**Hand-over after the visit: remote control companion toy robot**

The customer sells toys for ages three and up. It wants a small robot friend that drives about the floor, plays songs and stories, and lights its eyes. The character is a helmeted astronaut with headphones, stub arms and big boots, white with dark blue trim. Its running gear must not show when it stands.

**Volume and price:** 60,000 a year, a cheap product.

**What it must do**
- Drive both ways, turn, and spin on the spot, at 0.15 m/s or more on hard floors indoors.
- Obey the customer's existing infrared wand (38 kHz) at 3 m, up to 45° either side of straight ahead.
- Take five hand commands on its front, feel a touch on the forehead and hear a clap.
- Have arms that a child can swing 90° forward and back, and that stay there.
- Play for 20 minutes a charge, within 4 W.

**Limits**
- Carton room 190 wide, 140 deep, 265 high (mm). Mass 700 g at most.
- Charges from the customer's USB Micro-B lead, whose plug body is 11 × 7 mm.
- No child may reach the battery without a tool. A repairer with a screwdriver must be able to change it.

**What children do to it**
- Carry it one-handed: 70 N on whatever they carry it by.
- Press with 50 N on the face, the forehead or the very top, and pull an arm with 50 N.
- Shove it along the floor by hand, also while leaning on it. Nothing in the drive may break.
- Stand it on a 10° slope. It must not fall over.

**The maker** is a plastic toy moulder. Its toolroom avoids moulds with sliding cores. Assembly is by hand with electric screwdrivers, and there is no welding machine.

# The design

## What the floor and the child ask

I budget 615 g, so the robot weighs 6.0 N. With drive wheels behind and free wheels under the toes, 60 mm apart, I estimate that the drive wheels carry two thirds.

- **Spinning on the spot** is the hardest drive case, because the front wheels skid sideways. With 2 N on them and friction of 0.3, each drive wheel needs 2 × 0.3 × 60 / 87 × 15 = 6.2 N·mm. Floor drag of 5% of the weight adds 2.3, which makes 8.5 N·mm.
- **Leaning and shoving:** 50 N on top puts about 20 N on each drive wheel. At a grip of 0.8 the floor can turn it with 20 × 0.8 × 15 = 240 N·mm.
- **Carrying:** 70 N over two handle legs is 35 N each.

## Boots that hide a drive

| Choice | Taken | Rival, and why it loses |
|---|---|---|
| Steering | one motor in each foot | One motor with a swivelling wheel is cheaper but cannot spin on the spot. |
| Motor position | fore and aft, with a crown gear | Laid across beside the wheel it needs 25 + 9 + 3 = 37 mm. There are 34 between wheel and foot wall. |
| Reduction | four stages, 47.2:1 | Three stages give 17.5:1: 0.58 m/s free, and under half the torque. |
| Wheel to axle | slip clutch | A rigid wheel passes on 240 N·mm, and the output teeth bear 170. |
| Shells | split front and back | A left-right split puts a seam through face and keys. |

The drive wheels are about 30 across and 87 apart. The soles ride 2.4 above the floor, so only a sliver of wheel shows. The front wheels are hard, crowned acetal, 14 across, so that they skid easily.

## Torque against speed, and the clutch

The motor is a bought 130 size: 6,500 rpm free and 1.5 mN·m stalled. The crown stage is 24:10 and three spur stages are 27:10. At 65% efficiency the wheel gets 1.5 × 47.2 × 0.65 = 46 N·mm stalled. I rate it at 10, above the 8.5 needed. Speed there is 138 × (1 − 10/45) = 107 rpm, or 0.17 m/s. A low cell drives 0.33 A through a stalled motor instead of 0.5, so torque and free speed fall by about a third: 91 × (1 − 10/30) = 61 rpm, or about 0.1 m/s.

The free-running gears turn on a 2 mm ground pin and on the stepped end of a 3 mm axle, in greased plain holes. At the wheel, a notched star is pressed on the axle, and two moulded leaves in the hub click over it at about 80 N·mm. That lies above the motor's 45 and below the teeth's 170.

## Headphones that carry the robot

The headphone band becomes the handle: two hollow halves whose legs end inside the head. Pegs on both head shells pass into eyes in the legs. Each of the four pegs takes 17.5 N at 5.1 mm from its root, where it is 3.8 across: 17.5 × 5.1 / 5.3 = 17 MPa, against about 40 where ABS yields. The root is drawn sharp and still needs a fillet.

The grip stands 20 mm higher than a headphone band that hugs the head. Such a low band would leave 10.5 mm over the forehead pad and about 4 at the grip's ends, which can wedge a child's finger as the robot is lifted. I want at least 20 for fingers: they have 10.5 + 20 = 30.5 in the middle, and 23 where the grip meets its legs. The legs are hollow blocks that reach down to the head and fill the narrow ends. This takes 20 of the 25 mm that the carton leaves above a low band, and about 9 g, which the budget bears.

The head does not turn. Its oval neck has two flanges, and a 2 mm shelf in each torso half lies between them. Two screws also hold it to the front torso, so the head stays on when the back is open.

## Face, keys and arms

- **Face:** the smoked polycarbonate visor has a flange behind its opening. A black light box backs that flange and holds the eye board. Pressing the middle of the face with 50 N pulls each of the box's four screws with 12.5 N. The infrared receiver stands in a chute ahead of the eye tubes, so that they do not shade it.
- **Forehead:** copper foil senses a finger through 2 mm of ABS.
- **Chest:** five keys hang on spring arms of one moulding, over five bought switches. The stroke is 0.45.
- **Shoulders:** a rubber ring, squeezed by a sixth, holds the pose. An arm's weight asks for about 1 N·mm; I estimate 140 of friction. A 50 N pull at the hand, 28 mm off the axis, bends the pivot's groove to 50 × 28 / 123 = 11 MPa.

## Pieces, materials and processes

| Pieces | Material and process | What that asks of the shape |
|---|---|---|
| Head, torso, handle, arms | ABS, injection moulded | parted at the seam; head and torso 2.4 thick, handle about 1.8, arms 1.6; drafted bosses |
| Feet, soles, hip bridge, gear cases, clamp, retainer | ABS, injection moulded | ribs of 1.3; the side lugs of bridge and gear cases have open screw slots |
| Trim and keys (blue), light box (black) | ABS, injection moulded | colour comes from the pellet, so no painting |
| Visor | PC, injection moulded, polished | gate hidden on the flange |
| Gears, stars, hubs, front wheels | acetal, injection moulded | one compound gear serves four places |
| Axles | cold-heading steel, headed, knurled, nickel plated | steps only, no grooves |
| Tyres | natural rubber, moulded | stretched over a ridge |
| Diffusers, cell foam | PET film, foam; die cut | flat |
| Three boards | FR4, etched and populated | |

Bought: motors and their capacitors, cell, speaker, microphone, receiver, touch foil, switches, USB socket, plugs, pins, rings and 54 thread-forming screws.

## Power and wires

One 3.7 V, 400 mAh lithium cell lies in a pocket of the hip bridge. At 4 W it lasts 0.4 × 3.7 / 4 = 0.37 h, or 22 minutes. The motors take 1.6 W, the eye board at most 0.9, the sound about 1.2 and the logic 0.2: 3.9 W.

The main board above the cell carries charger, power switch, USB socket and motor bridges. One pair of wires runs through each hip. Eight wires pass through the neck to one plug, which stands behind the torso's seam, with a loop long enough to unplug it from the open back.

## Building and opening it

1. Stack each gear train in its inner case on pin and axle, close it with two screws, and add the wheel.
2. Screw drives to soles, feet to hip bridge and soles to feet, which traps the toe strips. Add cell and main board.
3. Fill the front head from behind, lay in ear caps and handle, and close it with four screws.
4. Screw keys, legs and head to the front torso. Plug in the leads, the cell's last.
5. Lay in the arms and close the back with four screws.

For a new cell, only the rear torso comes off; the cell then slides out backward.

## Check against the brief

| Target | Verdict |
|---|---|
| Carton room | met: 171 of 190 over the feet, 126 of 140 deep, 260 of 265 high |
| 700 g | not shown yet: 615 g budgeted; the pieces' masses must be summed |
| Drive, turn, spin; 0.15 m/s | to be tested: 8.5 of 10 N·mm and 0.17 m/s calculated with a charged cell; missed on a low one, at about 0.1 m/s, so it needs a faster motor and the watts worked again |
| Running gear hidden | open: seen from floor level, wheel shows in the 2.4 mm under the soles; the customer must say whether that counts as hidden |
| Wand at 3 m, 45° | to be tested |
| Five commands | met: five keys on the chest, a switch under each |
| Touch, clap | to be tested |
| Songs, stories, lit eyes | to be tested: speaker and eye board are drawn, the sound chip and lamps not yet |
| Arms 90° | met: 108° each way |
| Arms stay | to be tested |
| 20 minutes, 4 W | 22 minutes and 3.9 W calculated; to be tested |
| USB lead | met: the opening is 12 × 8, the plug body 11 × 7 |
| Battery access | met: four screws |
| 70 N carrying; 50 N presses and pull | to be tested; pegs at 17 MPa and pivot at 11 are under half of ABS's yield, notches left out; grip, visor, light box, forehead pad and handle cap have yet to be calculated |
| Shoving | to be tested: clutch at about 80 N·mm |
| 10° slope | to be tested. I estimate the centre of mass 89 up and 20 ahead of the drive axle, so it tips back at 13°, onto its heels |
| No sliding cores | parting lines are set for it; the mould maker must confirm |
| Hand assembly | met: screws, press fits, adhesive and solder |
| Cheap, 60,000 a year | not costed: needs prices for moulds and parts at that volume, and the customer's target |

**Trade-offs I accept**
- No receiver faces the rear, so a wand behind the robot may be missed.
- With 2.4 mm under the soles, a rug's edge stops it.
- There are no encoders. Moves are timed and drift as the cell runs down.
- The arms lie loose until the back is on.

design.py (build123d, millimetres) builds the pieces and their assembly, and ends with product, the parts list, where each made piece names the folder of its shop programs. Its other words: bodies: what moves as one, the first standing still; joins: how the copies of a body hold; joints: a tree, each at 0 in the pose drawn; stops: copies that meet at the end of a range; couples: gears, screws, belts and cables; followers: pushed along until they touch; rolls: how it runs on the floor; cables: drawn only; order: each copy with the way it comes from, and how far; show: about six seconds of the product at work; along: threaded on before the wire is fixed; limbs: a latch, tab or flap that bends as part of its piece; carries: the load of its use; yearly: how many are made in a year; spec: the ratings, loads, sizes and flows of such a product; drives: what moves each axis. Part 1 of 3:

FILE: design.py
"""It looks toward -y and its left side is +x. Head and torso are shells split at y = 0; each foot holds one geared motor."""

import math
from functools import cache
from itertools import accumulate

from build123d import *


# ---- Mouldings and their screws
WALL = 2.4  # shells
SKIN = 1.6  # small covers, frames and gear cases
RIB = 1.3
DRAFT = 0.6
PLAY = 0.15
LEAD_IN = 0.5  # where the rear torso finds the neck, the arms and the hip bridge
LIP, LIP_HIGH = 1, 2  # the tongue in each seam
FAR = 70  # a feature that runs on until it meets the shell
SCREW = (2.6, 8)  # thread-forming, for the shells
SMALL_SCREW = (2.3, 7)  # for boards and clamps
CASE_SCREW = (2.3, 12)
BOSS, PILOT, CLEAR, WELL, SEAT = 5.4, 2.1, 2.9, 5.4, 2  # round a 2.6 screw; SEAT lies under its head
SMALL_BOSS, SMALL_PILOT, SMALL_CLEAR = 4.8, 1.85, 2.6  # round a 2.3 screw
PEG, GLUE_GAP = 2.4, 0.08  # pegs that are cemented in, and their play
JOINT_Y = -13  # where the rear shells' screw wells meet the front shells' bosses
SPIGOT = 1.5  # how far the torso's wells cup their bosses
BOARD = 1.6
CLIP, CLIP_SLOT, CLIP_PITCH = 8, (1.1, 4), 2.8  # a rib whose two slots pinch a pair of 1.2 wires

# ---- Head, about its middle. An oval is: half width, half depth, height above and below its widest line, fullness there
HEAD_Z = 147
HEAD = (75.5, 55.5, 64.5, 62, 2.4, 2.5)
VISOR = [(0, 38.5), (21, 38), (40, 36.3), (50, 33), (57.5, 26.5), (62, 17), (64, 3), (63.5, -9), (60, -18.5), (53, -24), (42, -25.7), (21, -25.8), (0, -25.8)]  # half of the opening, x and z
VISOR_SUNK, VISOR_BACK, VISOR_FLANGE = 1.2, 3.7, 2.5  # its face and its back under the head's surface
VISOR_NOTCH = (13, 1.8)  # in the middle of its upper and lower edge
SIDE_NOTCH, SIDE_NOTCH_AT = (1.8, 8.5), (63.9, 7)  # at each end of the opening
RIM_OFF, RIM_R, RIM_HIGH = 1.8, 5, 1.5  # the bead round the visor
EAR_X, EAR_ROOT_X, EAR_R, EAR_FLARE = 77.8, 58, 22.3, (0.27, 0.95)  # the cone widens by so much a millimetre, in y and z
EAR_CAP_R, EAR_CAP_EDGE, EAR_CAP_HIGH = 20.4, (19.2, 5), 7.2
EAR_SLOT, EAR_SLOTS = 2.4, [(-8.7, 21), (0, 33), (8.7, 21)]  # height and length
EAR_FLANGE_X, EAR_FLANGE_FLATS, EAR_SHELF_R = 71.4, 46.6, 19
SOCKET_ARC, SOCKET_TOP, SOCKET_HALF, SOCKET_CROWN = (-5, 14.5, 78.6), 50.3, 14.5, 1  # where the handle enters: centre x, z and radius
SOCKET_PAD = [(56, 45.3), (68.4, 45.3), (70.8, 38.5), (71.4, 30), (56, 30)]
SOCKET_PAD_HALF, SOCKET_SHOULDER = 7, 56.4  # the shoulder is where its top slopes back to the head
PAD_FRONT, PAD_REAR, PAD_LONG, PAD_HIGH, PAD_CORNER, PAD_EDGE = 14.9, 23.5, 34.5, 1.4, 2.5, 0.9  # the forehead pad's half widths
PAD_FLANGE, PAD_BACK, PAD_RIB_X, PAD_LEDGE = 2.5, 3.9, 8, 4.5
FOIL = (22, 18, 0.2)
CHIN_HOLE, CHIN_Z = 1.3, -44
MIC, MIC_Y = (6, 2.7), -38.2
NECK, NECK_BORE, NECK_FLANGE, NECK_Z = (25, 18), (23, 16), (28.5, 21.5), 82  # half axes, and the height of the groove
NECK_SCREW, NECK_LUG = (27.5, 75.5), 10  # x and height above the floor, and the length of the lugs that hold the head to the front torso
HEAD_SCREWS = [(s * x, z) for s in (1, -1) for x, z in ((38, 49), (40, -42))]
HEAD_LIPS = [(38, 50, 20, 30), (47, -48, 34, 26)]  # where the seam has its tongue: x, z, width and height
FRAME_SCREWS = [(s * x, z) for s in (1, -1) for x, z in ((27, 45), (47, -33))]
FRAME_Y, EYE_X, EYE_Z, EYE_D, EYE_Y = -16, 27, 7, 30, -27  # the light box behind the visor
RECEIVER, RECEIVER_LENS, RECEIVER_PINS = (5, 7, 2.8), 2, (-2.54, 0, 2.54)  # a TSOP38238 infrared receiver
RECEIVER_OUT, RECEIVER_ROW, RECEIVER_BEND = 19, -4.5, 2  # its legs: their length ahead of the eye board, their row on it, and their bent part
CHUTE, CHUTE_Y = (6.6, 10.2), -29  # it steadies the receiver, whose lens stands ahead of it and of the eyes
EYE_BOARD, EYE_BOARD_GAP, EYE_BOARD_SCREWS = (98, 40), 4, [(s * 44.5, t * 15.5) for s in (1, -1) for t in (1, -1)]
FILM = 0.3
SPEAKER_Y, SPEAKER_OPEN, SPEAKER_SCREW_X, CLAMP_Y, CLAMP_WIDE, CLAMP_RIBS = 50, 37, 26, 43.5, 11, (9.7, 15)
CLAMP_SPRUNG = 0.3  # how far its screws bend the clamp
CLIP_Y, CLIP_Z = 38, -28  # the clip for the speaker's wires
GRILLE_HOLE, GRILLE = 2.6, [(0, 1), (7, 6), (14, 12)]  # radius and count

# ---- The speaker as sold
SPEAKER_D = 40  # outside diameter
SPEAKER_H = 5.5  # depth over all
SPEAKER_RIM = 2.6  # width of the gasket on the rim
SPEAKER_RIM_H = 0.7  # gasket thickness
SPEAKER_TRAY = 3  # basket depth, rim to floor
SPEAKER_FLOOR = 32.6  # diameter of the basket's floor
SPEAKER_CUP = 17  # magnet cup diameter
SPEAKER_VENT = 3.5  # vents in the floor

# ---- Handle, about the middle of the head
GRIP_Z, GRIP_ANGLE, GRIP_WALL, GRIP_CORNER = 20, 40, 1.8, 2.5  # the grip's arc has its middle at GRIP_Z, which makes room for fingers
GRIP = [(88, 0), (87.6, -6), (86.5, -10.8), (83.8, -13), (79.6, -11.8), (77.1, -8), (76.4, 0)]  # radius and y round the front half of its section
GRIP_ROOM = [(86.2, 0), (85.8, -6), (85, -9.7), (83.5, -11.1), (80.6, -10.2), (78.8, -7.2), (78.2, 0)]
LEG_HALF, LEG = 11.4, [(47.2, 55.3), (54.6, 50.7), (63.5, 50.7), (62, 73), (57.6, 80.3), (47.2, 87.2)]  # x and z round the left leg, from just over the head into the grip
LEG_ROOM = [(49.1, 56.3), (55.1, 52.5), (61.6, 52.5), (60.2, 72.4), (56.2, 79.1), (52.5, 81.5), (49.1, 77.6)]
BAND_Z, BAND_R, BAND_HALF, BAND_RIDGE, BAND_ANGLES = 14.3, (68, 72), 10, (0.6, 3.5), (46, 63)
HANDLE_EYE, HANDLE_EYE_D, HANDLE_PEG = (59.5, 43.5), 7, 3.6
HANDLE_SCREW_R, HANDLE_SCREW_ANGLE = 82.4, 26
HANDLE_SCREWS = [(s * HANDLE_SCREW_R * math.sin(math.radians(HANDLE_SCREW_ANGLE)), GRIP_Z + HANDLE_SCREW_R * math.cos(math.radians(HANDLE_SCREW_ANGLE))) for s in (1, -1)]
CAP, CAP_TOP, CAP_ARC, CAP_EDGE = (16.8, 8), GRIP_Z + 93, 25, 1.2
CAP_FOOT, CAP_TAB = GRIP_Z + 81.5, (4, 7, 1.8)

# ---- Torso, about its middle
TORSO_Z = 56
TORSO = (46.5, 42, 45, 47.5, 2.4, 2.4)
TORSO_RIM, TORSO_RIM_SLOPE, TORSO_MOUTH = 31.7, 3, (34.1, 29.1)
BIB_HIGH, BIB = 1.8, [(-47, 21, 26.5, 40), (-31, 17.5, 34.5, 52), (-5, 17.5, 37.5, 56)]  # its sloping border: y, then middle z and half axes
COLLAR, COLLAR_PEGS = (37, 38.5, 12.2), [(s * 14, 29) for s in (1, -1)]  # middle z and half axes
BADGE_AT, BADGE_D, BADGE_SUNK, BADGE_HIGH = (22.6, 16), 16, 1, 0.3
KEYS_Z, KEY_D, KEY_R, KEY_GAP, KEY_HIGH, KEY_PLAY = -2.5, 8.8, (8.7, 15.1), 4.6, 0.6, 0.6  # the play lets a key lean on its arm through its whole stroke
KEY_FRAME_Y, KEY_FRAME, KEY_FRAME_R, KEY_WALL = -32.9, 1, (22, 24), 1.1
KEY_ARM, KEY_REACH, MIDDLE_ROOT = 1.8, 19.6, 17.5  # the spring arms' width, and how far out they swing with their keys
MIDDLE_ARM_Y = KEY_FRAME_Y + KEY_FRAME + 0.2  # the front of the middle key's arm
KEY_SLACK = 0.2  # it keeps a key off its switch, which ends the key's stroke
KEY_STOP = 3  # the width of the ribs behind the chest that keep the keys in
KEY_BOSS_R, KEY_SHOULDER, KEY_SLEEVE, KEY_PIP = 22, 6.6, 7.4, 2
TACT, TACT_BODY, TACT_HIGH, TACT_BUTTON, TACT_TRAVEL, TACT_PITCH = 6, 3.5, 5, 3.5, 0.25, 12  # a 6 x 6 x 5 tact switch
KEY_BOARD, KEY_BOARD_Y = 39, KEY_FRAME_Y + KEY_FRAME + KEY_SLACK + TACT_HIGH
TORSO_SCREWS = [(s * x, z) for s in (1, -1) for x, z in ((33.5, 6), (8, -29.5))]
TORSO_LIPS = [(44, -13, 12, 8)]
SHELF, SHELF_RIB_X, SHELF_RIB_DEEP = 2, 9, 4.5  # it runs from wall to wall and holds the neck
BRIDGE_Z, BRIDGE, BRIDGE_CORNER, BRIDGE_RIB_X, BRIDGE_GRIP = 41.3, (80, 46), 15, 24, 4  # underside above the floor
BRIDGE_SCREW, BRIDGE_LUG = (36.5, -8, 48), 7  # where its lugs are screwed to the front torso, and their width
HIP_SCREWS, HIP_WIRES_X, WIRE_HOLE = [(30, 11), (30, -11)], 27, 9
CELL, CELL_POCKET = (20, 37, 7), (22, 41, 8.4)  # a 702035 pouch cell with its protection board
FOAM, FOAM_SIZE, FOAM_CORNER = 2, (18, 30), 1.5
RETAINER, RETAINER_SCREW_X, RETAINER_BOSS = (40, 16), 16.5, 5
CELL_STOP = (5, 1, 5)  # a rib in the rear torso: its x, its gap behind the cell and its height
MAIN_BOARD_Z, MAIN_BOARD, MAIN_BOARD_CORNER = 51.5, (24, -21, 37.5), 11  # half width, front and rear edge
MAIN_BOARD_SCREWS = [(s * 19.5, y) for s in (1, -1) for y in (-16.5, 16.5)]
SWITCH_AT, SWITCH_BODY, SWITCH_LEVER, SWITCH_TRAVEL, SWITCH_SLOT = (-7.5, 34.6), (8.6, 4.5, 4.4), (2, 6, 1.5), 2, (5.5, 3)
USB_X, USB_MOUTH, USB_OPENING = 7.5, (7.5, 5, 2.5), (12, 8)  # USB Micro-B, with room for a plug body of 11 x 7
SWITCH_PINS, SWITCH_LEGS = (-2, 0, 2), (-4.1, 4.1)
PLUG_PITCH, PLUG_WIDE, PLUG_HIGH = 2, 4.5, 8  # JST PH

# ---- Arms, about the shoulder: x along its axis
SHOULDER, SHOULDER_TILT, SHOULDER_SWING = (44.5, 17.5), 15.5, 108  # the swing ends where the arm meets the head
ARM, ARM_AT, ARM_TILT, ARM_SCOOP, ARM_GAP = (9.8, 15, 22.6, 22.6, 2.2, 2.2), (4.5, -12), 20.5, 62, 0.35
ARM_RIBS = (2.5, -5)  # behind the pivot they tie the inner skin to the outer
ARM_PEGS, ARM_PEG_LONG = [(5.7, ARM_RIBS[1]), (9, -23)], 2.7
PIVOT, PIVOT_BORE, BUSH, BUSH_LONG, PIVOT_FLANGE = 13.2, 5.4, 13.5, 3.4, (16.4, 2.4)
O_RING, O_RING_GROOVE, GROOVE_CORNER = (11, 1.5), 2.1, 0.7  # the bush squeezes it by a sixth

# ---- Feet, about their middles on the floor: +x is outward on the left one
FOOT_X = 47.5
FOOT, SKIRT, SKIRT_DRAFT = (38, 62.3, 26.5, 2.05), (3.6, 12), 1.5  # half width, half length, dome height, fullness
TOE_HALF, TOE_FOOT, TOE_TOP, TOE_PROUD = 25.3, 2.6, 13.3, 0.3
TOE_TAB_Y, TOE_TAB = -41.5, 9
SOLE_Z, SOLE_LIP = 2.4, 1.1  # the sole's lip runs round under the skirt
SOLE_RIM, SOLE_JOINT = 5, 16
SOLE_TOP, TOE_BACK = SOLE_Z + WALL, WALL + 0.1 + RIB
SOLE_SCREWS = [(-19, -33), (12, -43), (-17, 37), (13, 43)]
TRACK, AXLE_Y, WHEEL_D, WHEEL_WIDE, WHEEL_SLOT, TREADS = 87, 18, 30, 8, (9.6, 25.5), 20
HUB_D, HUB_RIDGE, HUB_BOSS = 25, (0.6, 3), 9
STAR_R, STAR_WIDE, STAR_NOTCHES, STAR_NOTCH, SLEEVE, SLEEVE_PLAY = 5.4, 3, 24, 0.6, 6, 0.1  # the slip clutch's star, with square V notches
LEAF, LEAF_Y, DETENT, LEAF_WINDOW = 0.8, 6.3, 0.35, (4.8, 7.8)  # the hub's two leaves; their detents ride out of the notches at about 80 N mm
TYRE_STRETCH = 1  # on its hub the tyre grows to 30.8; it is drawn as moulded
CASE_PROP = (20, 10)  # crossed ribs in the dome bear on the gear case, over the wheel's bearing
SOLE_CLIP = (-14.5, -15, 17)  # it keeps the motor's wires off the wheels
ROLLER_Y, ROLLER_D, ROLLER_WIDE, ROLLER_PIN, ROLLER_PLAY, SADDLE = -42, 14, 6, 12, 0.2, (4.2, 5)

# ---- Drive, about the axle in the split of its case: +x toward the wheel, the motor at -y
MODULE, PINION_TEETH, GEAR_TEETH, CROWN_TEETH = 0.5, 10, 27, 24  # 47.2 : 1 in four stages
SHIFT, PINION_TIP, BACKLASH = 0.35, 3.1, 0.1
CENTRES = MODULE * (PINION_TEETH + GEAR_TEETH) / 2
SPUR, CROWN = GEAR_TEETH / PINION_TEETH, CROWN_TEETH / PINION_TEETH
PIN, PIN_CHAMFER, PIN_BORE, GEAR_PIN, PIN_SEAT = 2, 0.2, 2.05, 20, 3  # the gear pin is pressed so deep into the inner case
AXLE, AXLE_END, AXLE_CONE = 3, 1.95, 0.95  # it steps down under the second gear; the play there and on the gear pin leaves a contact ratio over 1
TIGHT, KNURL = 0.02, 0.1  # a pressed bore is so much under its shaft, and a knurl's crests so much over; these are drawn plain
GEAR_FACE, GEAR_LONG, END_FLOAT = 2.2, 5.8, 0.15
OUTPUT_FACE, OUTPUT_HUB = 2.8, (7, 4)  # the output gear's teeth bear 170 N mm
CROWN_X, CROWN_DISC, CROWN_TOOTH = (-4.7, 3.5), 1.4, [(5.8, 0.22, 0.45), (6.8, 0.13, 0.79)]  # radius, half width at tip and root
CROWN_DEEP, PINION_LONG, PINION_HUB = 1.1, 6.8, (6.4, 3.4)
GEAR_X = [CROWN_X[1] + END_FLOAT + k * (GEAR_LONG + END_FLOAT) / 2 for k in (-1, 0, 1)]  # second, third and output gear
MOTOR_Y, MOTOR_D, MOTOR_FLATS, MOTOR_LONG, MOTOR_BOSS, MOTOR_SHAFT, MOTOR_TAGS = -22, 20.1, 15.1, 25, (6.1, 1.6), 9, (6.6, 3)  # a 130 motor
CASE_HALF, CASE_END, CASE_IN, CASE_OUT = 7.7, 9.5, 12, 5.3  # inside: half height, rear end, depth of each half
PIN_BOSS, AXLE_BOSS, AXLE_COLLAR = 4.4, 6, 0.8  # the collar carries the bearing out to the wheel and stops its hub's end float
PIN_X = GEAR_X[1] + GEAR_LONG + END_FLOAT + PIN_SEAT - GEAR_PIN  # the gear pin's outer end
CASE_SCREWS, CASE_PEGS = [(-17.8, 5.7), (8, -5.7)], [(-17.8, -5.7), (8, 5.7)]
CASE_LUGS, LUG = [(15, -36), (-CASE_OUT - SKIN - 3.2, -1)], (11, 2.4)  # they hold the case on the sole
WHEEL_X = CASE_IN + SKIN + AXLE_COLLAR + 0.2 + WHEEL_WIDE / 2
AXLE_X = (-CASE_OUT, WHEEL_X + WHEEL_WIDE / 2)  # it ends flush with the wheel
DRIVE_X = TRACK / 2 + WHEEL_X
DRIVE_U, WHEEL_U = DRIVE_X - FOOT_X, TRACK / 2 - FOOT_X  # the drive and the wheels, from the foot's middle
DRIVE_SCREWS = [(DRIVE_U - x, AXLE_Y + y) for x, y in CASE_LUGS]

# ---- Plugs on the boards: ways, x, y, turn, and the side of the board. Those for keys, head and cell stand behind the torso's seam
MAIN_PLUGS = {"left motor": (2, 19, 0, 90, 1), "right motor": (2, -19, 0, 90, 1), "cell": (3, -10, 28, 0, -1), "keys": (2, 17, 23.5, 0, 1), "head": (8, 1, 22.5, 0, 1)}
KEY_PLUGS = {"main": (2, 0, 16.6, 0, -1)}
EYE_PLUGS = {"main": (6, 0, -14, 0, -1), "microphone": (2, -13.5, -15, 0, -1), "touch": (2, 0, 15.5, 0, -1)}

SIDES = (1, -1)  # left, right
AHEAD, BEHIND, UP, DOWN = (0, -1, 0), (0, 1, 0), (0, 0, 1), (0, 0, -1)
STANDING = (Align.CENTER, Align.CENTER, Align.MIN)
SHOULDER_PLACES = [Rot(0, 0, turn) * Pos(SHOULDER[0], 0, SHOULDER[1]) * Rot(0, -SHOULDER_TILT, 0) for turn in (0, 180)]
NECK_WELLS = [(s * NECK_SCREW[0], NECK_SCREW[1] - HEAD_Z) for s in SIDES]
KEY_BOSSES = [(KEY_BOSS_R * s / math.sqrt(2), KEY_BOSS_R * t / math.sqrt(2)) for s in SIDES for t in SIDES]
KEY_PLACES = {"middle": (0, 0), "top": (0, TACT_PITCH), "left": (TACT_PITCH, 0), "bottom": (0, -TACT_PITCH), "right": (-TACT_PITCH, 0)}


# ======== Shapes that many pieces use

def lean(length, draft=DRAFT):
    return length * math.tan(math.radians(draft))


def pillar(at, way, length, d, draft=DRAFT):
    """A boss or a hole, d across at its start and widening by its draft."""
    place = Plane(at, z_dir=way)
    return Solid.make_cone(d / 2, d / 2 + lean(length, draft), length, place) if draft else Solid.make_cylinder(d / 2, length, place)


def web(at, way, length, wide, high, draft=DRAFT):
    """A rib or a slot, wide (along x) by high at its start and growing by its draft."""
    more = lean(length, draft)
    place = Plane(at, x_dir=(1, 0, 0), z_dir=Vector(1, 0, 0).cross(Vector(way)))
    return Solid.make_wedge(wide, length, high, -more, -more, wide + more, high + more, Plane((-wide / 2, 0, -high / 2))).moved(place.location)


def across(y):
    """A sketch plane at y that has x and z as its axes; it extrudes toward the front."""
    return Plane.XZ.offset(-y)


def quarter(half, high, full, steps=10, last=88):
    """Points on a superellipse, from its widest line to just short of its pole."""
    turns = [math.radians(last * k / steps) for k in range(steps + 1)]
    reach = [(math.cos(t) ** full + math.sin(t) ** full) ** (-1 / full) for t in turns]
    return [(half * r * math.cos(t), high * r * math.sin(t)) for r, t in zip(reach, turns)]


def oval_line(size, grow):
    half, _, up, down, full_up, full_down = size
    return [(r, -z) for r, z in quarter(half + grow, down + grow, full_down)[:0:-1]] + quarter(half + grow, up + grow, full_up)


def oval_profile(size, grow):
    line = oval_line(size, grow)
    with BuildSketch() as profile:
        with BuildLine():
            Spline(*line)
            Polyline(line[-1], (0, line[-1][1]), (0, line[0][1]), line[0])
        make_face()
    return profile.sketch


def loop(points, step, spacing=None):
    """A closed smooth line that starts on the plane of symmetry, along +x."""
    return Wire([Edge.make_spline([*points, points[0]], [Vector(step, 0, 0)] * 2, parameters=spacing or list(range(len(points) + 1)), scale=False)])


def stacked(line, ratio, count=20):
    """A loft through level ellipses, one at each (half width, z) of a line; ratio is their depth over their width."""
    turns = [2 * math.pi * k / count for k in range(count)]
    return Solid.make_loft([loop([Vector(r * math.sin(t), ratio * r * math.cos(t), z) for t in turns], 2 * math.pi * r / count) for r, z in line])


@cache
def oval(size, grow=0):
    """The smooth body of the head, the torso or an arm, made larger all round by grow."""
    return stacked(oval_line(size, grow), (size[1] + grow) / (size[0] + grow))


def front_of(size, x, z, grow=0):
    """The point at x and z on the front of an oval."""
    half, deep, up, down, full_up, full_down = size
    high, full = (up, full_up) if z > 0 else (down, full_down)
    reach = (1 - (abs(z) / (high + grow)) ** full) ** (1 / full)
    return Vector(x, -(deep + grow) * math.sqrt(reach**2 - (x / (half + grow)) ** 2), z)


def top_of_head(x, y, grow=0):
    """The height of the head over x and y."""
    half, deep, up, _, full, _ = HEAD
    return (up + grow) * (1 - math.hypot(x / (half + grow), y / (deep + grow)) ** full) ** (1 / full)


def seam_strip(size, outer, inner, zones, y0, y1):
    """The tongue or the rebate of a seam: between two depths in the wall, within zones of (x, z, wide, high) on each side."""
    with BuildSketch(across(y0)) as strip:
        add(oval_profile(size, -outer))
        add(oval_profile(size, -inner), mode=Mode.SUBTRACT)
        with BuildSketch(mode=Mode.INTERSECT):
            for x, z, wide, high in zones:
                with Locations((x, z)):
                    Rectangle(wide, high)
        mirror(about=Plane.YZ)
    return [Solid.extrude(face, (0, y1 - y0, 0)) for face in strip.sketch.faces()]


def tongue(size, zones):
    return seam_strip(size, WALL - LIP - 0.1, WALL - 0.1, zones, 0, -LIP_HIGH)


def rebate(size, zones):
    return seam_strip(size, WALL - LIP - 0.2, WALL + LIP, [(x, z, wide + 1, high + 1) for x, z, wide, high in zones], 1, -LIP_HIGH - 0.2)


def within(body, features):
    """Bosses and ribs, ended inside a shell's wall."""
    return [solid for feature in features for solid in feature.intersect(body).solids()]


def well_posts(places, y=JOINT_Y, grow=0):
    return [pillar((x, y - grow, z), BEHIND, FAR, WELL + 2 * (RIB + grow)) for x, z in places]


def ties(places, y, way):
    """A rib from each screw post outward to the wall."""
    return [web((0, y, math.hypot(x, z) + 10), way, FAR, 1.2, 20).rotate(Axis.Y, math.degrees(math.atan2(x, z))) for x, z in places]


def well_holes(places, y=JOINT_Y, deep=FAR):
    return [hole for x, z in places for hole in (pillar((x, y + SEAT, z), BEHIND, deep, WELL), pillar((x, y - 1, z), BEHIND, SEAT + 2, CLEAR, 0))]


def seat(at, way, deep, d, draft=0):
    """The hole for a pin or a shaft, with its lead-in."""
    return [pillar(at, way, deep, d, draft), pillar(Vector(at) - Vector(way) * 0.2, way, 0.7, d + 0.9, -40)]


def pilot(at, way, deep, d=PILOT):
    """The hole for a thread-forming screw."""
    return seat(at, way, deep, d, -DRAFT * (deep > 3 * d))


def wire_clip(at, way, length):
    """A rib with two slots in its end, which pinch a pair of wires."""
    slots = [web(Vector(at) + Vector(way) * CLIP_SLOT[1] + (s * CLIP_PITCH / 2, 0, 0), -Vector(way), 2 * CLIP_SLOT[1], CLIP_SLOT[0], 4, 1) for s in SIDES]
    return web(at, way, length, CLIP, RIB).cut(*slots)


def cored(size, at, grow=0):
    """A pilot hole that cores its boss down to the front wall of an oval."""
    return pilot(at, AHEAD, at[1] - front_of(size, at[0], at[2], grow - WALL).Y - 0.7)


# ======== Head

def visor_points(grow):
    ring = [Vector(x, z) for x, z in VISOR + [(-x, z) for x, z in VISOR[-2:0:-1]]]
    ways = [((p - ring[k - 1]).normalized() + (ring[(k + 1) % len(ring)] - p).normalized()).normalized() for k, p in enumerate(ring)]
    return [(p.X - way.Y * grow, p.Y + way.X * grow) for p, way in zip(ring, ways)]


def visor_prism(grow, y0=-8, y1=-FAR, draft=0):
    """The visor's outline drawn forward from y0, widening by its draft."""
    ends = [(grow, y0), (grow + lean(y0 - y1, draft), y1)]
    ring = visor_points(0)
    spacing = [0, *accumulate(math.dist(a, b) for a, b in zip(ring, ring[1:] + ring[:1]))]
    return Solid.make_loft([loop([Vector(x, y, z) for x, z in visor_points(g)], 1, spacing) for g, y in ends], ruled=True)


@cache
def visor_rim():
    """The bead round the visor: a round section that stands RIM_HIGH out of the head."""
    inward = lambda x, z: (front_of(HEAD, x, z + 0.1) - front_of(HEAD, x, z - 0.1)).cross(front_of(HEAD, x + 0.1, z) - front_of(HEAD, x - 0.1, z)).normalized()
    outline = Edge.make_spline([Vector(x, 0, z) for x, z in visor_points(RIM_OFF)[: len(VISOR)]], [(1, 0, 0), (-1, 0, 0)])
    spots = [outline @ (k / 24) for k in range(25)]
    path = [front_of(HEAD, p.X, p.Z) + inward(p.X, p.Z) * (RIM_R - RIM_HIGH) for p in spots]
    ways = [Vector(1, 0, 0), *(b - a for a, b in zip(path, path[2:])), Vector(-1, 0, 0)]
    rings = [Wire.make_circle(RIM_R, Plane(at, x_dir=way.cross(inward(p.X, p.Z)).cross(way), z_dir=way)) for at, way, p in zip(path, ways, spots)]
    side = Solid.make_loft(rings).faces().sort_by(SortBy.AREA)[-1]
    return Solid(Shell(both_sides(side)))


def ear_cone(grow, x0=EAR_ROOT_X, x1=None):
    """The cone that carries the left ear cap."""
    rings = []
    for x in (x0, x1 or EAR_X + grow):
        deep, high = (EAR_R + flare * (EAR_X - x) + grow * math.hypot(1, flare) for flare in EAR_FLARE)
        rings.append(Wire([Edge.make_ellipse(high + 0.01, deep, Plane((x, 0, 0), x_dir=UP, z_dir=(1, 0, 0)))]))
    return Solid.make_loft(rings, ruled=True)


def handle_socket(grow):
    """The left blister that takes the handle's leg, from the seam forward."""
    cx, cz, radius = SOCKET_ARC
    top, half = SOCKET_TOP + grow, SOCKET_HALF + grow
    with BuildPart() as socket:
        add(pillar((cx, 0, cz), AHEAD, half, 2 * (radius + grow), -math.degrees(math.atan(SOCKET_CROWN / SOCKET_HALF))))
        with BuildSketch(Plane.XZ):
            shoulder = SOCKET_SHOULDER - grow * math.tan(math.radians(22.5))
            Polygon((shoulder, top), (shoulder - top + cz, cz), (EAR_X + 2, cz), (EAR_X + 2, top), align=None)
        extrude(amount=half, taper=1, mode=Mode.INTERSECT)
    return socket.part


def socket_pad():
    with BuildPart() as pad:
        with BuildSketch(Plane.XZ):
            Polygon(*SOCKET_PAD[::-1], align=None)
        extrude(amount=SOCKET_PAD_HALF, taper=3)
    return pad.part


def neck_ring(size, z0, z1, grow=0):
    """A length of the oval neck, which can't turn in the torso; heights are from the middle of its groove."""
    ring = Wire([Edge.make_ellipse(size[0] + grow, size[1] + grow, Plane((0, 0, NECK_Z - HEAD_Z + z0)))])
    return Solid.extrude(Face(ring), (0, 0, z1 - z0))


def both_sides(shape):
    return [shape, shape.mirror(Plane.YZ)]


@cache
def head_body(grow=0):
    """The front half of the head as a solid, with its ear cones and handle sockets."""
    with BuildPart() as body:
        add(oval(HEAD, grow))
        add(both_sides(ear_cone(grow)))
        split(bisect_by=Plane.XZ)
        add(both_sides(handle_socket(grow)))
    return body.part


def head_openings(grow=0):
    """What the two head shells leave open along their seam: ear caps, handle legs and the neck's bore."""
    ear = pillar((EAR_FLANGE_X + 2, 0, 0), (1, 0, 0), 8, 2 * (EAR_CAP_R + PLAY + grow), 0)
    return [*both_sides(ear), *both_sides(handle_band(PLAY + grow)), neck_ring(NECK_BORE, -6, 14, grow)]


def neck_lugs():
    """Two lugs under the neck's lower flange, each the shape of a screw well."""
    high = NECK_Z - SHELF / 2 - SKIN / 2 - NECK_SCREW[1]
    with BuildPart() as lugs:
        with BuildSketch(across(0)):
            with Locations(*NECK_WELLS):
                Circle(WELL / 2 + RIB)
                Rectangle(WELL + 2 * RIB, high, align=(Align.CENTER, Align.MIN))
        extrude(amount=NECK_LUG, taper=DRAFT)
    return lugs.solids()


def neck():
    """The torso's shelf lies between its two flanges."""
    flanges = [s * (SHELF / 2 + PLAY + SKIN / 2) for s in SIDES]
    drafted = [neck_ring(NECK_FLANGE, z - SKIN, z + SKIN) & web((0, 1, NECK_Z - HEAD_Z + z), AHEAD, NECK_FLANGE[1] + 2, FAR, SKIN, -DRAFT) for z in flanges]
    return [neck_ring(NECK, flanges[1], 9), *drafted]


@cache
def head_shell():
    """What the front and the rear shell have in common."""
    with BuildPart() as shell:
        add(head_body())
        add(both_sides(socket_pad()))
        add(neck())
        split(bisect_by=Plane.XZ)
        add(head_body(-WALL), mode=Mode.SUBTRACT)
        with BuildPart() as shelf:  # behind the ear cap's flange
            add(ear_cone(-WALL / 2) & web((EAR_FLANGE_X - 0.3 - RIB / 2, 0, 0), AHEAD, 30, RIB, FAR))
            add(pillar((0, 0, 0), (1, 0, 0), EAR_X, 2 * EAR_SHELF_R, 0), mode=Mode.SUBTRACT)
            mirror(about=Plane.YZ)
        add(head_openings(), mode=Mode.SUBTRACT)
        add([pillar((s * HANDLE_EYE[0], -4, HANDLE_EYE[1]), AHEAD, SOCKET_HALF - 4 - WALL / 2, HANDLE_PEG) for s in SIDES])
    return shell.part


def pad_prism(grow, behind=2, draft=0):
    """The forehead pad's outline, standing up through the head."""
    slant = (PAD_REAR - PAD_FRONT) / PAD_LONG
    rear, front = PAD_REAR + grow + slant * behind, PAD_FRONT + grow * (1 - slant)
    with BuildSketch(Plane.XY.offset(40)) as outline:
        Polygon((rear, behind), (-rear, behind), (-front, -PAD_LONG - grow), (front, -PAD_LONG - grow), align=None)
        fillet(outline.vertices().group_by(Axis.Y)[0], max(PAD_CORNER + grow, 1))
    face = outline.sketch.face()
    return Solid.extrude_taper(face, (0, 0, 30), draft) if draft else Solid.extrude(face, (0, 0, 30))


def pad_ledges(edge, way):
    """Two ledges that carry the edge of the forehead pad's flange, each braced to the roof beside it."""
    top = top_of_head(PAD_RIB_X + RIB / 2, edge, -PAD_BACK) - 0.1
    ledges = [web((s * PAD_RIB_X, edge - 4 * way[1], top - PAD_LEDGE / 2), way, FAR / 2, RIB, PAD_LEDGE) for s in SIDES]
    return ledges + [web((s * PAD_RIB_X, edge + 0.6 * way[1], top + 1), way, FAR / 2, RIB - 0.1, PAD_LEDGE) for s in SIDES]


def make_head_front():
    with BuildPart() as front:
        add(head_shell())
        add(visor_rim().cut(oval(HEAD, -WALL / 2)))
        add(visor_prism(0), mode=Mode.SUBTRACT)
        add([web((0, FRAME_Y, z), AHEAD, FAR, *VISOR_NOTCH, 0) for _, z in (VISOR[0], VISOR[-1])], mode=Mode.SUBTRACT)
        add(both_sides(web((SIDE_NOTCH_AT[0], FRAME_Y, SIDE_NOTCH_AT[1]), AHEAD, FAR, *SIDE_NOTCH, 0)), mode=Mode.SUBTRACT)
        add(pad_prism(0), mode=Mode.SUBTRACT)
        add(neck_lugs())
        add(well_holes(NECK_WELLS, -NECK_LUG, NECK_LUG), mode=Mode.SUBTRACT)
        add(rebate(HEAD, HEAD_LIPS), mode=Mode.SUBTRACT)
        bosses = [(x, y, z) for y, places in ((JOINT_Y, HEAD_SCREWS), (FRAME_Y, FRAME_SCREWS)) for x, z in places]
        add(within(oval(HEAD, -WALL / 2), [pillar(at, AHEAD, FAR, BOSS) for at in bosses] + ties(HEAD_SCREWS, JOINT_Y - 2, AHEAD)))
        add(within(oval(HEAD, -WALL / 2), [pillar((0, MIC_Y + MIC[1], CHIN_Z), AHEAD, FAR, MIC[0] + 2 * RIB), *pad_ledges(-PAD_LONG - PAD_FLANGE, AHEAD)]))
        add([hole for at in bosses for hole in cored(HEAD, at)], mode=Mode.SUBTRACT)
        add(pillar((0, MIC_Y, CHIN_Z), BEHIND, 4, MIC[0] + GLUE_GAP, 0), mode=Mode.SUBTRACT)
        add(pillar((0, MIC_Y + 1, CHIN_Z), AHEAD, 4, MIC[0] - 2, 0), mode=Mode.SUBTRACT)
        add(pillar((0, MIC_Y, CHIN_Z), AHEAD, 20, CHIN_HOLE, 0), mode=Mode.SUBTRACT)
    return front.part


def make_head_rear():
    with BuildPart() as rear:
        add(head_shell(), rotation=(0, 0, 180))
        add(tongue(HEAD, HEAD_LIPS))
        clamp_bosses = [(s * SPEAKER_SCREW_X, CLAMP_Y, 0) for s in SIDES]
        with BuildPart(mode=Mode.PRIVATE) as ledge:  # the speaker's rim lies on it, inside a low wall
            add(pillar((0, SPEAKER_Y - 2, 0), BEHIND, 10, SPEAKER_D + 2 * (PLAY + 1)))
            add(pillar((0, SPEAKER_Y, 0), AHEAD, 3, SPEAKER_D + 2 * PLAY), mode=Mode.SUBTRACT)
            add(pillar((0, SPEAKER_Y - 1, 0), BEHIND, 10, SPEAKER_OPEN, -1), mode=Mode.SUBTRACT)
        add(within(oval(HEAD, -WALL / 2), [*well_posts(HEAD_SCREWS), *ties(HEAD_SCREWS, 4, BEHIND), *pad_ledges(PAD_FLANGE, BEHIND)]))
        add(within(oval(HEAD, -WALL / 2), [ledge.part, wire_clip((0, CLIP_Y, CLIP_Z), BEHIND, 20), *(pillar(at, BEHIND, 20, SMALL_BOSS) for at in clamp_bosses)]))
        add(well_holes(HEAD_SCREWS), mode=Mode.SUBTRACT)
        add([hole for at in clamp_bosses for hole in pilot(at, BEHIND, 6, SMALL_PILOT)], mode=Mode.SUBTRACT)
        with BuildSketch(across(FAR)):
            for radius, count in GRILLE:
                with PolarLocations(radius, count):
                    Circle(GRILLE_HOLE / 2)
        extrude(amount=FAR - SPEAKER_Y, mode=Mode.SUBTRACT)
    return rear.part


def make_visor():
    with BuildPart() as visor:
        add(oval(HEAD, -VISOR_SUNK).intersect(visor_prism(-PLAY)))
        add(oval(HEAD, -WALL - 0.1).intersect(visor_prism(VISOR_FLANGE)))
        add(oval(HEAD, -VISOR_BACK), mode=Mode.SUBTRACT)
    return visor.part


def make_led_frame():
    """A black light box, whose wall keeps the visor in its opening. The infrared receiver looks out of a chute between the eyes."""
    back = FRAME_Y + SKIN
    board_bosses = [(x, back + EYE_BOARD_GAP, z + EYE_Z) for x, z in EYE_BOARD_SCREWS]
    with BuildPart() as frame:
        add(visor_prism(VISOR_FLANGE - 0.3, back, draft=-DRAFT))
        add(visor_prism(VISOR_FLANGE - 0.3 - 2.1, FRAME_Y, draft=DRAFT), mode=Mode.SUBTRACT)
        add(oval(HEAD, -VISOR_BACK - 0.05), mode=Mode.INTERSECT)
        with BuildSketch(across(back)):
            for x, z in FRAME_SCREWS:
                with Locations((x, z - math.copysign(3, z))):
                    SlotCenterToCenter(6, BOSS + 2, rotation=90)
        extrude(amount=SKIN)
        for s in SIDES:
            add(pillar((s * EYE_X, EYE_Y, EYE_Z), BEHIND, FRAME_Y - EYE_Y, EYE_D + 2 * RIB, 1))
            add(pillar((s * EYE_X, back, EYE_Z), AHEAD, back - EYE_Y, EYE_D - 0.7, 1), mode=Mode.SUBTRACT)
        add(web((0, CHUTE_Y, EYE_Z), BEHIND, FRAME_Y - CHUTE_Y, CHUTE[0] + 2 * SKIN, CHUTE[1] + 2 * SKIN))
        add(web((0, back, EYE_Z), AHEAD, back - CHUTE_Y + 1, *CHUTE), mode=Mode.SUBTRACT)
        add([pillar(at, AHEAD, EYE_BOARD_GAP, SMALL_BOSS) for at in board_bosses])
        add([hole for at in board_bosses for hole in pilot(at, AHEAD, EYE_BOARD_GAP + SKIN, SMALL_PILOT)], mode=Mode.SUBTRACT)
        with BuildSketch(across(back)):
            with Locations(*FRAME_SCREWS):
                Circle(CLEAR / 2)
        extrude(amount=SKIN, mode=Mode.SUBTRACT)
    return frame.part


def make_diffuser():
    with BuildPart() as film:
        with BuildSketch():
            Circle(EYE_D / 2 + RIB + 0.5)
        extrude(amount=FILM)
    return film.part


def make_forehead_pad():
    with BuildPart() as pad:
        add(oval(HEAD, PAD_HIGH).intersect(pad_prism(0, -0.05, DRAFT)))
        fillet(pad.faces().filter_by(GeomType.BSPLINE).sort_by(SortBy.AREA)[-1].edges(), PAD_EDGE)
        add(oval(HEAD, -WALL - 0.1).intersect(pad_prism(PAD_FLANGE, PAD_FLANGE)))
        add(oval(HEAD, PAD_HIGH - 2).intersect(pad_prism(-1.7, -1.8, DRAFT)), mode=Mode.SUBTRACT)
        add(oval(HEAD, -PAD_BACK), mode=Mode.SUBTRACT)
    return pad.part


def make_touch_foil():
    with BuildPart() as foil:
        add(oval(HEAD, PAD_HIGH - 2.02).intersect(web((0, -PAD_LONG / 2, 40), UP, 30, FOIL[0], FOIL[1], 0)))
        add(oval(HEAD, PAD_HIGH - 2.02 - FOIL[2]), mode=Mode.SUBTRACT)
    return foil.part


def ear_cap_dome(inset):
    base, (edge_r, edge_z), top = EAR_FLANGE_X - EAR_X - inset, EAR_CAP_EDGE, EAR_CAP_HIGH - inset
    with BuildPart() as dome:
        with BuildSketch(Plane.XZ) as profile:
            with BuildLine():
                Polyline((0, top), (0, base), (EAR_CAP_R - inset + 0.05, base), (EAR_CAP_R - inset - 0.05, 0), (edge_r - inset, edge_z - inset))
                RadiusArc((edge_r - inset, edge_z - inset), (0, top), -(edge_r**2 + (EAR_CAP_HIGH - edge_z) ** 2) / (2 * (EAR_CAP_HIGH - edge_z)) + inset)
            make_face()
            fillet(profile.vertices().sort_by(Axis.Y)[-2], 0.8 if inset else 1.2)
        revolve(axis=Axis.Z)
    return dome.part


def ear_slots(grow=0):
    with BuildSketch() as slots:
        for x, long in EAR_SLOTS:
            with Locations((x, 0)):
                RectangleRounded(EAR_SLOT + 2 * grow, long + 2 * grow, 0.8 + grow)
    return [Solid.extrude(face, (0, 0, EAR_CAP_HIGH + 1)) for face in slots.faces()]


def make_ear_cap():
    """Its axis is z and its slots run along y. The oval flange lies in the ear cone and keeps it from turning."""
    with BuildPart() as cap:
        add(ear_cap_dome(0))
        add(ear_cone(-WALL - 0.1, EAR_FLANGE_X, EAR_FLANGE_X + SKIN).moved(Rot(0, -90, 0) * Pos(-EAR_X, 0, 0)))
        Box(EAR_FLANGE_FLATS, FAR, FAR, mode=Mode.INTERSECT)
        add(ear_cap_dome(1.8), mode=Mode.SUBTRACT)
        add(ear_slots(), mode=Mode.SUBTRACT)
    return cap.part


def make_speaker_clamp():
    """A sprung strap: its ribs press on the speaker's basket, beside the magnet."""
    with BuildPart() as clamp:
        with BuildSketch():
            SlotCenterToCenter(2 * SPEAKER_SCREW_X, CLAMP_WIDE)
            with Locations(*[(s * SPEAKER_SCREW_X, 0) for s in SIDES]):
                Circle(SMALL_CLEAR / 2, mode=Mode.SUBTRACT)
        extrude(amount=-SKIN)
        with BuildSketch():
            with Locations(*[(s * x, 0) for s in SIDES for x in CLAMP_RIBS]):
                Rectangle(RIB, CLAMP_WIDE - 2)
        extrude(amount=SPEAKER_Y - SPEAKER_TRAY - 0.5 + CLAMP_SPRUNG - CLAMP_Y, taper=1)
    return clamp.part


# ======== Handle

def swung(points, z, start, stop, inset=0, smooth=False):
    """A section of (radius, y) revolved about a line along y at height z, between two angles from the upright. Its ends have draft."""
    spots = [Vector(0, y, z + r) for r, y in points]
    edges = [Edge.make_spline(spots), Edge.make_line(spots[-1], spots[0])] if smooth else Wire.make_polygon(spots).edges()
    axis = Axis((0, 0, z), BEHIND)
    ring = Solid.revolve(Face(Wire(edges)).rotate(axis, start - 3), stop - start + 6, axis)
    apex = Vector(0, 1, z + inset / math.sin(math.radians(stop)))
    sector = Wire.make_polygon([apex, *(apex + Vector(0, 0, 2 * FAR).rotate(Axis.Y, turn) for turn in (stop, start))])
    return ring & Solid.extrude_taper(Face(sector), (0, -16, 0), 2)


def handle_band(grow=0):
    """The front half of the left leg's foot, which ends inside the head."""
    (inner, outer), (ridge, ridge_half), half = (BAND_R[0] - grow, BAND_R[1] + grow), BAND_RIDGE, BAND_HALF + grow
    section = [(inner, 0), (inner + 0.2, -half), (outer - 0.6, -half), (outer - 0.1, -ridge_half - 0.5), (outer + ridge - 0.1, -ridge_half), (outer + ridge, 0)]
    return swung(section, BAND_Z, BAND_ANGLES[0], BAND_ANGLES[1] + 4 * grow)


def handle_leg(depth=0):
    """The front half of the left leg between head and grip: its outside at depth 0, its hollow at depth 1."""
    with BuildPart() as leg:
        with BuildSketch(Plane.XZ):
            Polygon(*(LEG_ROOM if depth else LEG), align=None)
        extrude(amount=LEG_HALF - GRIP_WALL * depth, taper=DRAFT)
        if not depth:
            fillet(leg.faces().sort_by(Axis.Y)[0].edges(), GRIP_CORNER / 2)
    return leg.part


def grip_body(depth=0):
    """The grip swung over the head: its outside at depth 0, its hollow at depth 1."""
    section = [(r + (r_in - r) * depth, y + (y_in - y) * depth) for (r, y), (r_in, y_in) in zip(GRIP, GRIP_ROOM)]
    return swung(section, GRIP_Z, -GRIP_ANGLE, GRIP_ANGLE, GRIP_WALL * depth, smooth=True)


def grip_blocks(y, wide):
    """A block from wall to wall of the grip for each of its screws."""
    return within(grip_body(0.5), [web((0, y, HANDLE_SCREW_R), AHEAD, 15, wide, 14, 1).rotate(Axis.Y, s * HANDLE_SCREW_ANGLE).moved(Pos(0, 0, GRIP_Z)) for s in SIDES])


def cap_prism(grow, z=CAP_FOOT):
    rings = [Wire([Edge.make_ellipse(CAP[0] + grow - less, CAP[1] + grow - less, Plane((0, 0, height)))]) for height, less in ((z, -lean(CAP_FOOT - z, 2)), (CAP_TOP + 1, lean(CAP_TOP + 1 - CAP_FOOT, 2)))]
    return Solid.make_loft(rings, ruled=True)


@cache
def handle_half():
    with BuildPart() as half:
        add(grip_body())
        fillet([e for e in half.edges() if e.geom_type == GeomType.BSPLINE and e.bounding_box().size.Y > 5], GRIP_CORNER / 2)
        add(both_sides(handle_leg()))
        add(both_sides(handle_leg(1)), mode=Mode.SUBTRACT)  # the band runs on through this hollow as a rib
        for part in (handle_band(), pillar((HANDLE_EYE[0], 0, HANDLE_EYE[1]), AHEAD, BAND_HALF, HANDLE_EYE_D, -DRAFT)):
            add(both_sides(part))
        add(grip_body(1), mode=Mode.SUBTRACT)
        add(both_sides(swung([(BAND_R[0] + 1.4, 0), (BAND_R[0] + 1.5, -7), (BAND_R[1] - 1.4, -7), (BAND_R[1] - 1.2, 0)], BAND_Z, BAND_ANGLES[0] + 2, BAND_ANGLES[1] - 3)), mode=Mode.SUBTRACT)
        add([pillar((s * HANDLE_EYE[0], 0, HANDLE_EYE[1]), AHEAD, BAND_HALF, HANDLE_PEG + 0.2) for s in SIDES], mode=Mode.SUBTRACT)
        rib_x = CAP[0] + CAP_TAB[0] / 2 + 0.3  # a notched rib takes each tab of the cap
        add(within(grip_body(0.5), [web((s * rib_x, 0, CAP_FOOT), AHEAD, 15, RIB, 20) for s in SIDES]))
        add(web((0, 0, CAP_FOOT + CAP_TAB[2] / 2), AHEAD, CAP_TAB[1] / 2 + PLAY, 2 * (rib_x + 1), CAP_TAB[2] + 0.2, 0), mode=Mode.SUBTRACT)
        add(cap_prism(PLAY, CAP_FOOT - 0.2), mode=Mode.SUBTRACT)
    return half.part


def make_handle_front():
    with BuildPart() as handle:
        add(handle_half())
        add(grip_blocks(-1, BOSS - 0.6))
        add([hole for x, z in HANDLE_SCREWS for hole in pilot((x, -1, z), AHEAD, 9)], mode=Mode.SUBTRACT)
    return handle.part


def make_handle_rear():
    with BuildPart() as handle:
        add(handle_half(), rotation=(0, 0, 180))
        add(grip_blocks(0, WELL + 2 * RIB), rotation=(0, 0, 180))
        add([pillar((x, 0, z), AHEAD, 1, BOSS + 0.6, -5) for x, z in HANDLE_SCREWS])  # these collars seat on the front half's blocks
        add(well_holes(HANDLE_SCREWS, -1), mode=Mode.SUBTRACT)
    return handle.part


def cap_body(inset):
    with BuildPart() as body:
        add(cap_prism(-inset, CAP_FOOT - inset))
        add(pillar((0, -20, CAP_TOP - CAP_ARC), BEHIND, 40, 2 * (CAP_ARC - inset), 0).fuse(web((0, -20, CAP_FOOT - 5), BEHIND, 40, 2 * CAP[0], 10, 0)), mode=Mode.INTERSECT)
        if not inset:
            fillet(body.faces().sort_by(Axis.Z)[-1].edges(), CAP_EDGE)
    return body.part


def make_handle_cap():
    with BuildPart() as cap:
        add(cap_body(0))
        add(web((0, 0, CAP_FOOT), UP, CAP_TAB[2], 2 * (CAP[0] + CAP_TAB[0] - 1), CAP_TAB[1], 0))
        add(cap_body(SKIN), mode=Mode.SUBTRACT)
    return cap.part

# ======== Torso

def ellipse_prism(rows, grow=0):
    """A loft along y through ellipses of (y, middle z, half width, half height)."""
    return Solid.make_loft([Wire([Edge.make_ellipse(a + grow, c + grow, across(y).shift_origin((0, y, z)))]) for y, z, a, c in rows], ruled=len(rows) == 2)


def collar_prism(grow):
    z, a, c = COLLAR
    return ellipse_prism([(-13, z, a - 0.2, c - 0.2), (-50, z, a + 0.4, c + 0.4)], grow)


def over_torso():
    """All that lies above the front half's rim, which rises toward the chin."""
    return web((0, 10, 15), AHEAD, 100, 120, 30, 0).moved(Pos(0, 0, TORSO_RIM) * Rot(-TORSO_RIM_SLOPE, 0, 0))


@cache
def torso_body(grow=0, bib=False):
    """The front half of the torso as a solid."""
    with BuildPart() as body:
        add(oval(TORSO, grow))
        if bib:
            add(oval(TORSO, grow + BIB_HIGH).intersect(ellipse_prism(BIB, 1.7 * grow))[0].cut(collar_prism(-grow)))
        split(bisect_by=Plane.XZ)
    return body.part


@cache
def foot_body(grow=0):
    half, long, high, full = FOOT
    skirt = [(half + grow + lean(SKIRT[1] - z, SKIRT_DRAFT), z) for z in (0, SKIRT[1] / 3, SKIRT[1] * 2 / 3)]
    return stacked(skirt + [(r, SKIRT[1] + z) for r, z in quarter(half + grow, high + grow, full, 12)], (long + grow) / (half + grow))


def torso_openings(grow=0):
    """What the torso leaves open: for the feet, and for the arms' pivots, with a mouth that draws their rings in."""
    feet = [foot_body(0.25 + grow).moved(Pos(s * FOOT_X, 0, -TORSO_Z)) for s in SIDES]
    bush = pillar((-BUSH_LONG - 1, 0, 0), (1, 0, 0), BUSH_LONG + 3, BUSH + 2 * grow, 0)
    mouth = web((0.5 - BUSH_LONG / 2, 0, 0), AHEAD, 4 * LEAD_IN, BUSH_LONG + 3, BUSH + 2 * (LEAD_IN + grow), -25)
    return feet + [opening.moved(place) for place in SHOULDER_PLACES for opening in (bush, mouth)]


def neck_shelf():
    """It lies in the neck's groove, and is chamfered at its nose and round its hole. Ribs brace it to the wall."""
    shelf_z, half = NECK_Z - TORSO_Z, SHELF / 2
    edge = [(0, half - LEAD_IN), (-3 * LEAD_IN, half), (-TORSO[1], half + lean(TORSO[1], 0.5))]
    rings = [(-half - LEAD_IN, 1.5 * LEAD_IN), (LEAD_IN - half, 0), (half - LEAD_IN, 0), (half + LEAD_IN, 1.5 * LEAD_IN)]
    with BuildPart() as shelf:
        with BuildSketch(Plane.YZ):
            Polygon(*[(y, shelf_z + z) for y, z in edge], *[(y, shelf_z - z) for y, z in edge[::-1]], align=None)
        extrude(amount=TORSO[0], both=True)
        add(Solid.make_loft([Wire([Edge.make_ellipse(NECK[0] + PLAY + more, NECK[1] + PLAY + more, Plane((0, 0, shelf_z + z)))]) for z, more in rings], ruled=True), mode=Mode.SUBTRACT)
        add([web((s * SHELF_RIB_X, -NECK_FLANGE[1], shelf_z - (half + SHELF_RIB_DEEP) / 2), AHEAD, FAR / 2, RIB, half + SHELF_RIB_DEEP, 0.5) for s in SIDES])
    return shelf.part


def torso_shell(bib):
    """What the front and the rear torso have in common."""
    bridge_z = BRIDGE_Z + WALL / 2 - TORSO_Z
    bush = web((3 - BUSH_LONG, 0, 0), AHEAD, 20, 6, 30)
    with BuildPart() as shell:
        add(torso_body(0, bib))
        add(torso_body(-WALL, bib), mode=Mode.SUBTRACT)
        with BuildPart(mode=Mode.PRIVATE) as fork:  # it takes the edge of the hip bridge
            add(web((BRIDGE_RIB_X, BRIDGE_GRIP - BRIDGE[1] / 2, bridge_z), AHEAD, FAR / 2, RIB, 10))
            add(web((BRIDGE_RIB_X, -BRIDGE[1] / 2 - 0.1, bridge_z), BEHIND, BRIDGE_GRIP + 1, 4, WALL + 0.1, 1), mode=Mode.SUBTRACT)
            add(web((BRIDGE_RIB_X, BRIDGE_GRIP - BRIDGE[1] / 2 - 3 * LEAD_IN, bridge_z), BEHIND, 4 * LEAD_IN, 4, WALL, 25), mode=Mode.SUBTRACT)
        add(within(torso_body(-WALL / 2, bib), [neck_shelf(), *both_sides(fork.part), *both_sides(bush.moved(SHOULDER_PLACES[0]))]))
        add(torso_openings(), mode=Mode.SUBTRACT)
        add(over_torso(), mode=Mode.SUBTRACT)
        with BuildSketch(Plane.XY.offset(TORSO_RIM - 4)):  # this leaves a land on the rim's inner edge
            Ellipse(*TORSO_MOUTH)
        extrude(amount=8, mode=Mode.SUBTRACT)
    return shell.part


def key_outlines(grow=0):
    """The five keys about their middle: one round, four arcs."""
    with BuildSketch() as keys:
        Circle(KEY_R[1] + grow)
        Circle(KEY_R[0] - grow, mode=Mode.SUBTRACT)
        for turn in (45, -45):
            Rectangle(FAR, KEY_GAP - 2 * grow, rotation=turn, mode=Mode.SUBTRACT)
        fillet([v for v in keys.vertices() if abs(v.X) > 1 and abs(v.Y) > 1], max(0.6 + grow, 0.3))
        Circle(KEY_D / 2 + grow)
    return keys.sketch


def key_prisms(grow, y, draft=0):
    faces = [face.moved(across(y).location * Pos(0, KEYS_Z)) for face in key_outlines(grow).faces()]
    return [Solid.extrude_taper(face, (0, -14, 0), draft) if draft else Solid.extrude(face, (0, -14, 0)) for face in faces]


def key_stops():
    """A rib across the front of each spring arm, next to its key, so that no key can be picked or knocked out of the chest."""
    arms = [(45, KEY_D / 2, MIDDLE_ARM_Y), *((turn, KEY_R[1], KEY_FRAME_Y) for turn in range(0, 360, 90))]
    middle = Axis((0, 0, KEYS_Z), BEHIND)
    return [web((0, y - PLAY, KEYS_Z + edge + KEY_PLAY + PLAY + RIB / 2), AHEAD, 20, KEY_STOP, RIB).rotate(middle, turn) for turn, edge, y in arms]


def badge_disc(grow):
    return pillar((BADGE_AT[0], -20, BADGE_AT[1]), AHEAD, 30, BADGE_D + 2 * grow, 0)


def make_torso_front():
    with BuildPart() as front:
        add(torso_shell(True))
        add(rebate(TORSO, TORSO_LIPS), mode=Mode.SUBTRACT)
        key_bosses = [(x, KEY_BOARD_Y, z + KEYS_Z) for x, z in KEY_BOSSES]
        neck_bosses = [(s * NECK_SCREW[0], -NECK_LUG, NECK_SCREW[1] - TORSO_Z) for s in SIDES]
        bridge_bosses = [(s * BRIDGE_SCREW[0], BRIDGE_SCREW[1], BRIDGE_SCREW[2] - TORSO_Z) for s in SIDES]
        bosses = [*((x, JOINT_Y, z) for x, z in TORSO_SCREWS), *neck_bosses, *bridge_bosses]
        posts = [pillar(at, AHEAD, FAR, BOSS) for at in bosses]
        posts += [web((x, y - 1, (z + NECK_Z - TORSO_Z) / 2), AHEAD, FAR / 2, RIB, NECK_Z - NECK_SCREW[1]) for x, y, z in neck_bosses]  # they tie the bosses to the shelf
        posts += ties([(x, z) for x, _, z in bridge_bosses], BRIDGE_SCREW[1] - 1, AHEAD)
        posts += [pillar(at, AHEAD, 20, SMALL_BOSS).fuse(pillar((at[0], KEY_FRAME_Y, at[2]), AHEAD, 20, KEY_SHOULDER)) for at in key_bosses]
        posts += key_stops()
        add(within(torso_body(-WALL / 2, True), posts + ties([at for at in TORSO_SCREWS if at[1] > 0], JOINT_Y - 2, AHEAD)))
        add([hole for at in bosses for hole in cored(TORSO, at, BIB_HIGH * (at in neck_bosses))], mode=Mode.SUBTRACT)
        add([hole for at in key_bosses for hole in pilot(at, AHEAD, 9, SMALL_PILOT)], mode=Mode.SUBTRACT)
        add(key_prisms(KEY_PLAY, KEY_FRAME_Y), mode=Mode.SUBTRACT)
        add(badge_disc(0.1).cut(oval(TORSO, BIB_HIGH - BADGE_SUNK)), mode=Mode.SUBTRACT)
        add([pillar((x, -20, z), AHEAD, 30, PEG, 0) for x, z in (BADGE_AT, *COLLAR_PEGS)], mode=Mode.SUBTRACT)
    return front.part


def make_torso_rear():
    board_top = MAIN_BOARD_Z + BOARD - TORSO_Z
    with BuildPart() as rear:
        add(torso_shell(False), rotation=(0, 0, 180))
        add(tongue(TORSO, TORSO_LIPS))
        add(within(oval(TORSO, -WALL / 2), well_posts(TORSO_SCREWS, JOINT_Y - SPIGOT) + ties([at for at in TORSO_SCREWS if at[1] > 0], 4, BEHIND)))
        add(within(oval(TORSO, -WALL / 2), [web((CELL_STOP[0], CELL[1] / 2 + CELL_STOP[1], CELL_Z + CELL[2] / 2 - TORSO_Z), BEHIND, FAR, RIB, CELL_STOP[2])]))
        add([pillar((x, JOINT_Y, z), AHEAD, 2 * SPIGOT, BOSS + PLAY, 15) for x, z in TORSO_SCREWS], mode=Mode.SUBTRACT)
        add(well_holes(TORSO_SCREWS), mode=Mode.SUBTRACT)
        with BuildSketch(across(FAR)):
            with Locations((SWITCH_AT[0], board_top + SWITCH_BODY[2] / 2)):
                RectangleRounded(*SWITCH_SLOT, 0.8)
            with Locations((USB_X, board_top + USB_MOUTH[2] / 2)):
                RectangleRounded(*USB_OPENING, 2)
        extrude(amount=FAR - 30, mode=Mode.SUBTRACT)
    return rear.part


def pegs_behind(places, grow):
    """Pegs from a trim piece's back, through the torso's wall."""
    return [pillar((x, -20, z), AHEAD, 30, PEG - GLUE_GAP, 0).intersect(oval(TORSO, grow + 0.5))[0].cut(pillar((x, 0, z), AHEAD, deep, 10, 0)) for x, z, deep in places]


def under_chin(grow=0):
    """The head as the torso sees it, with a little room."""
    return oval(HEAD, 2 * PLAY + grow).moved(Pos(0, 0, HEAD_Z - TORSO_Z))


def make_collar():
    with BuildPart() as collar:
        add(oval(TORSO, BIB_HIGH + 0.1).intersect(collar_prism(-0.1)))
        add(oval(TORSO, 0.05), mode=Mode.SUBTRACT)
        add(under_chin(), mode=Mode.SUBTRACT)
        add(pegs_behind([(x, z, 27.5) for x, z in COLLAR_PEGS], 0.3))
    return collar.part


def make_badge():
    with BuildPart() as badge:
        add(oval(TORSO, BIB_HIGH + BADGE_HIGH).intersect(badge_disc(0)))
        add(oval(TORSO, BIB_HIGH - BADGE_SUNK + 0.05), mode=Mode.SUBTRACT)
        add(pegs_behind([(*BADGE_AT, 32)], BIB_HIGH - BADGE_SUNK))
    return badge.part


def make_key_frame():
    """Five hollow keys on spring arms. The four sleeves lie on the torso's bosses, under the key board."""
    back, top = KEY_FRAME_Y + KEY_FRAME, BIB_HIGH + KEY_HIGH
    with BuildPart() as frame:
        with BuildSketch(across(back)):
            with Locations((0, KEYS_Z)):
                Circle(KEY_FRAME_R[1])
                Circle(KEY_FRAME_R[0], mode=Mode.SUBTRACT)
                with PolarLocations((KEY_R[1] + KEY_FRAME_R[0]) / 2, 4):
                    Rectangle(KEY_FRAME_R[0] - KEY_R[1] + 1, KEY_ARM)
        extrude(amount=KEY_FRAME)
        for y, start, stop in ((MIDDLE_ARM_Y + KEY_FRAME, KEY_D / 2 - KEY_WALL + 0.2, KEY_BOSS_R), (MIDDLE_ARM_Y, KEY_D / 2 - KEY_WALL + 0.2, KEY_D / 2 - 0.2)):  # the middle key's arm runs behind the others
            with BuildSketch(across(y).shift_origin((0, y, KEYS_Z))):
                with PolarLocations((start + stop) / 2, 1, 45):
                    Rectangle(stop - start, KEY_ARM)
            extrude(amount=KEY_FRAME)
        add(within(oval(TORSO, top), key_prisms(0, back, DRAFT)))
        add(within(oval(TORSO, top - SKIN), key_prisms(-KEY_WALL, back, DRAFT)), mode=Mode.SUBTRACT)
        add(within(oval(TORSO, top - SKIN / 2), [pillar((x, back, z + KEYS_Z), AHEAD, 20, KEY_PIP) for x, z in KEY_PLACES.values()]))
        for x, z in KEY_BOSSES:
            add(pillar((x, KEY_BOARD_Y - 0.05, z + KEYS_Z), AHEAD, KEY_BOARD_Y - 0.05 - KEY_FRAME_Y, KEY_SLEEVE))
            add(pillar((x, KEY_BOARD_Y, z + KEYS_Z), AHEAD, 10, SMALL_BOSS + PLAY), mode=Mode.SUBTRACT)
    return frame.part
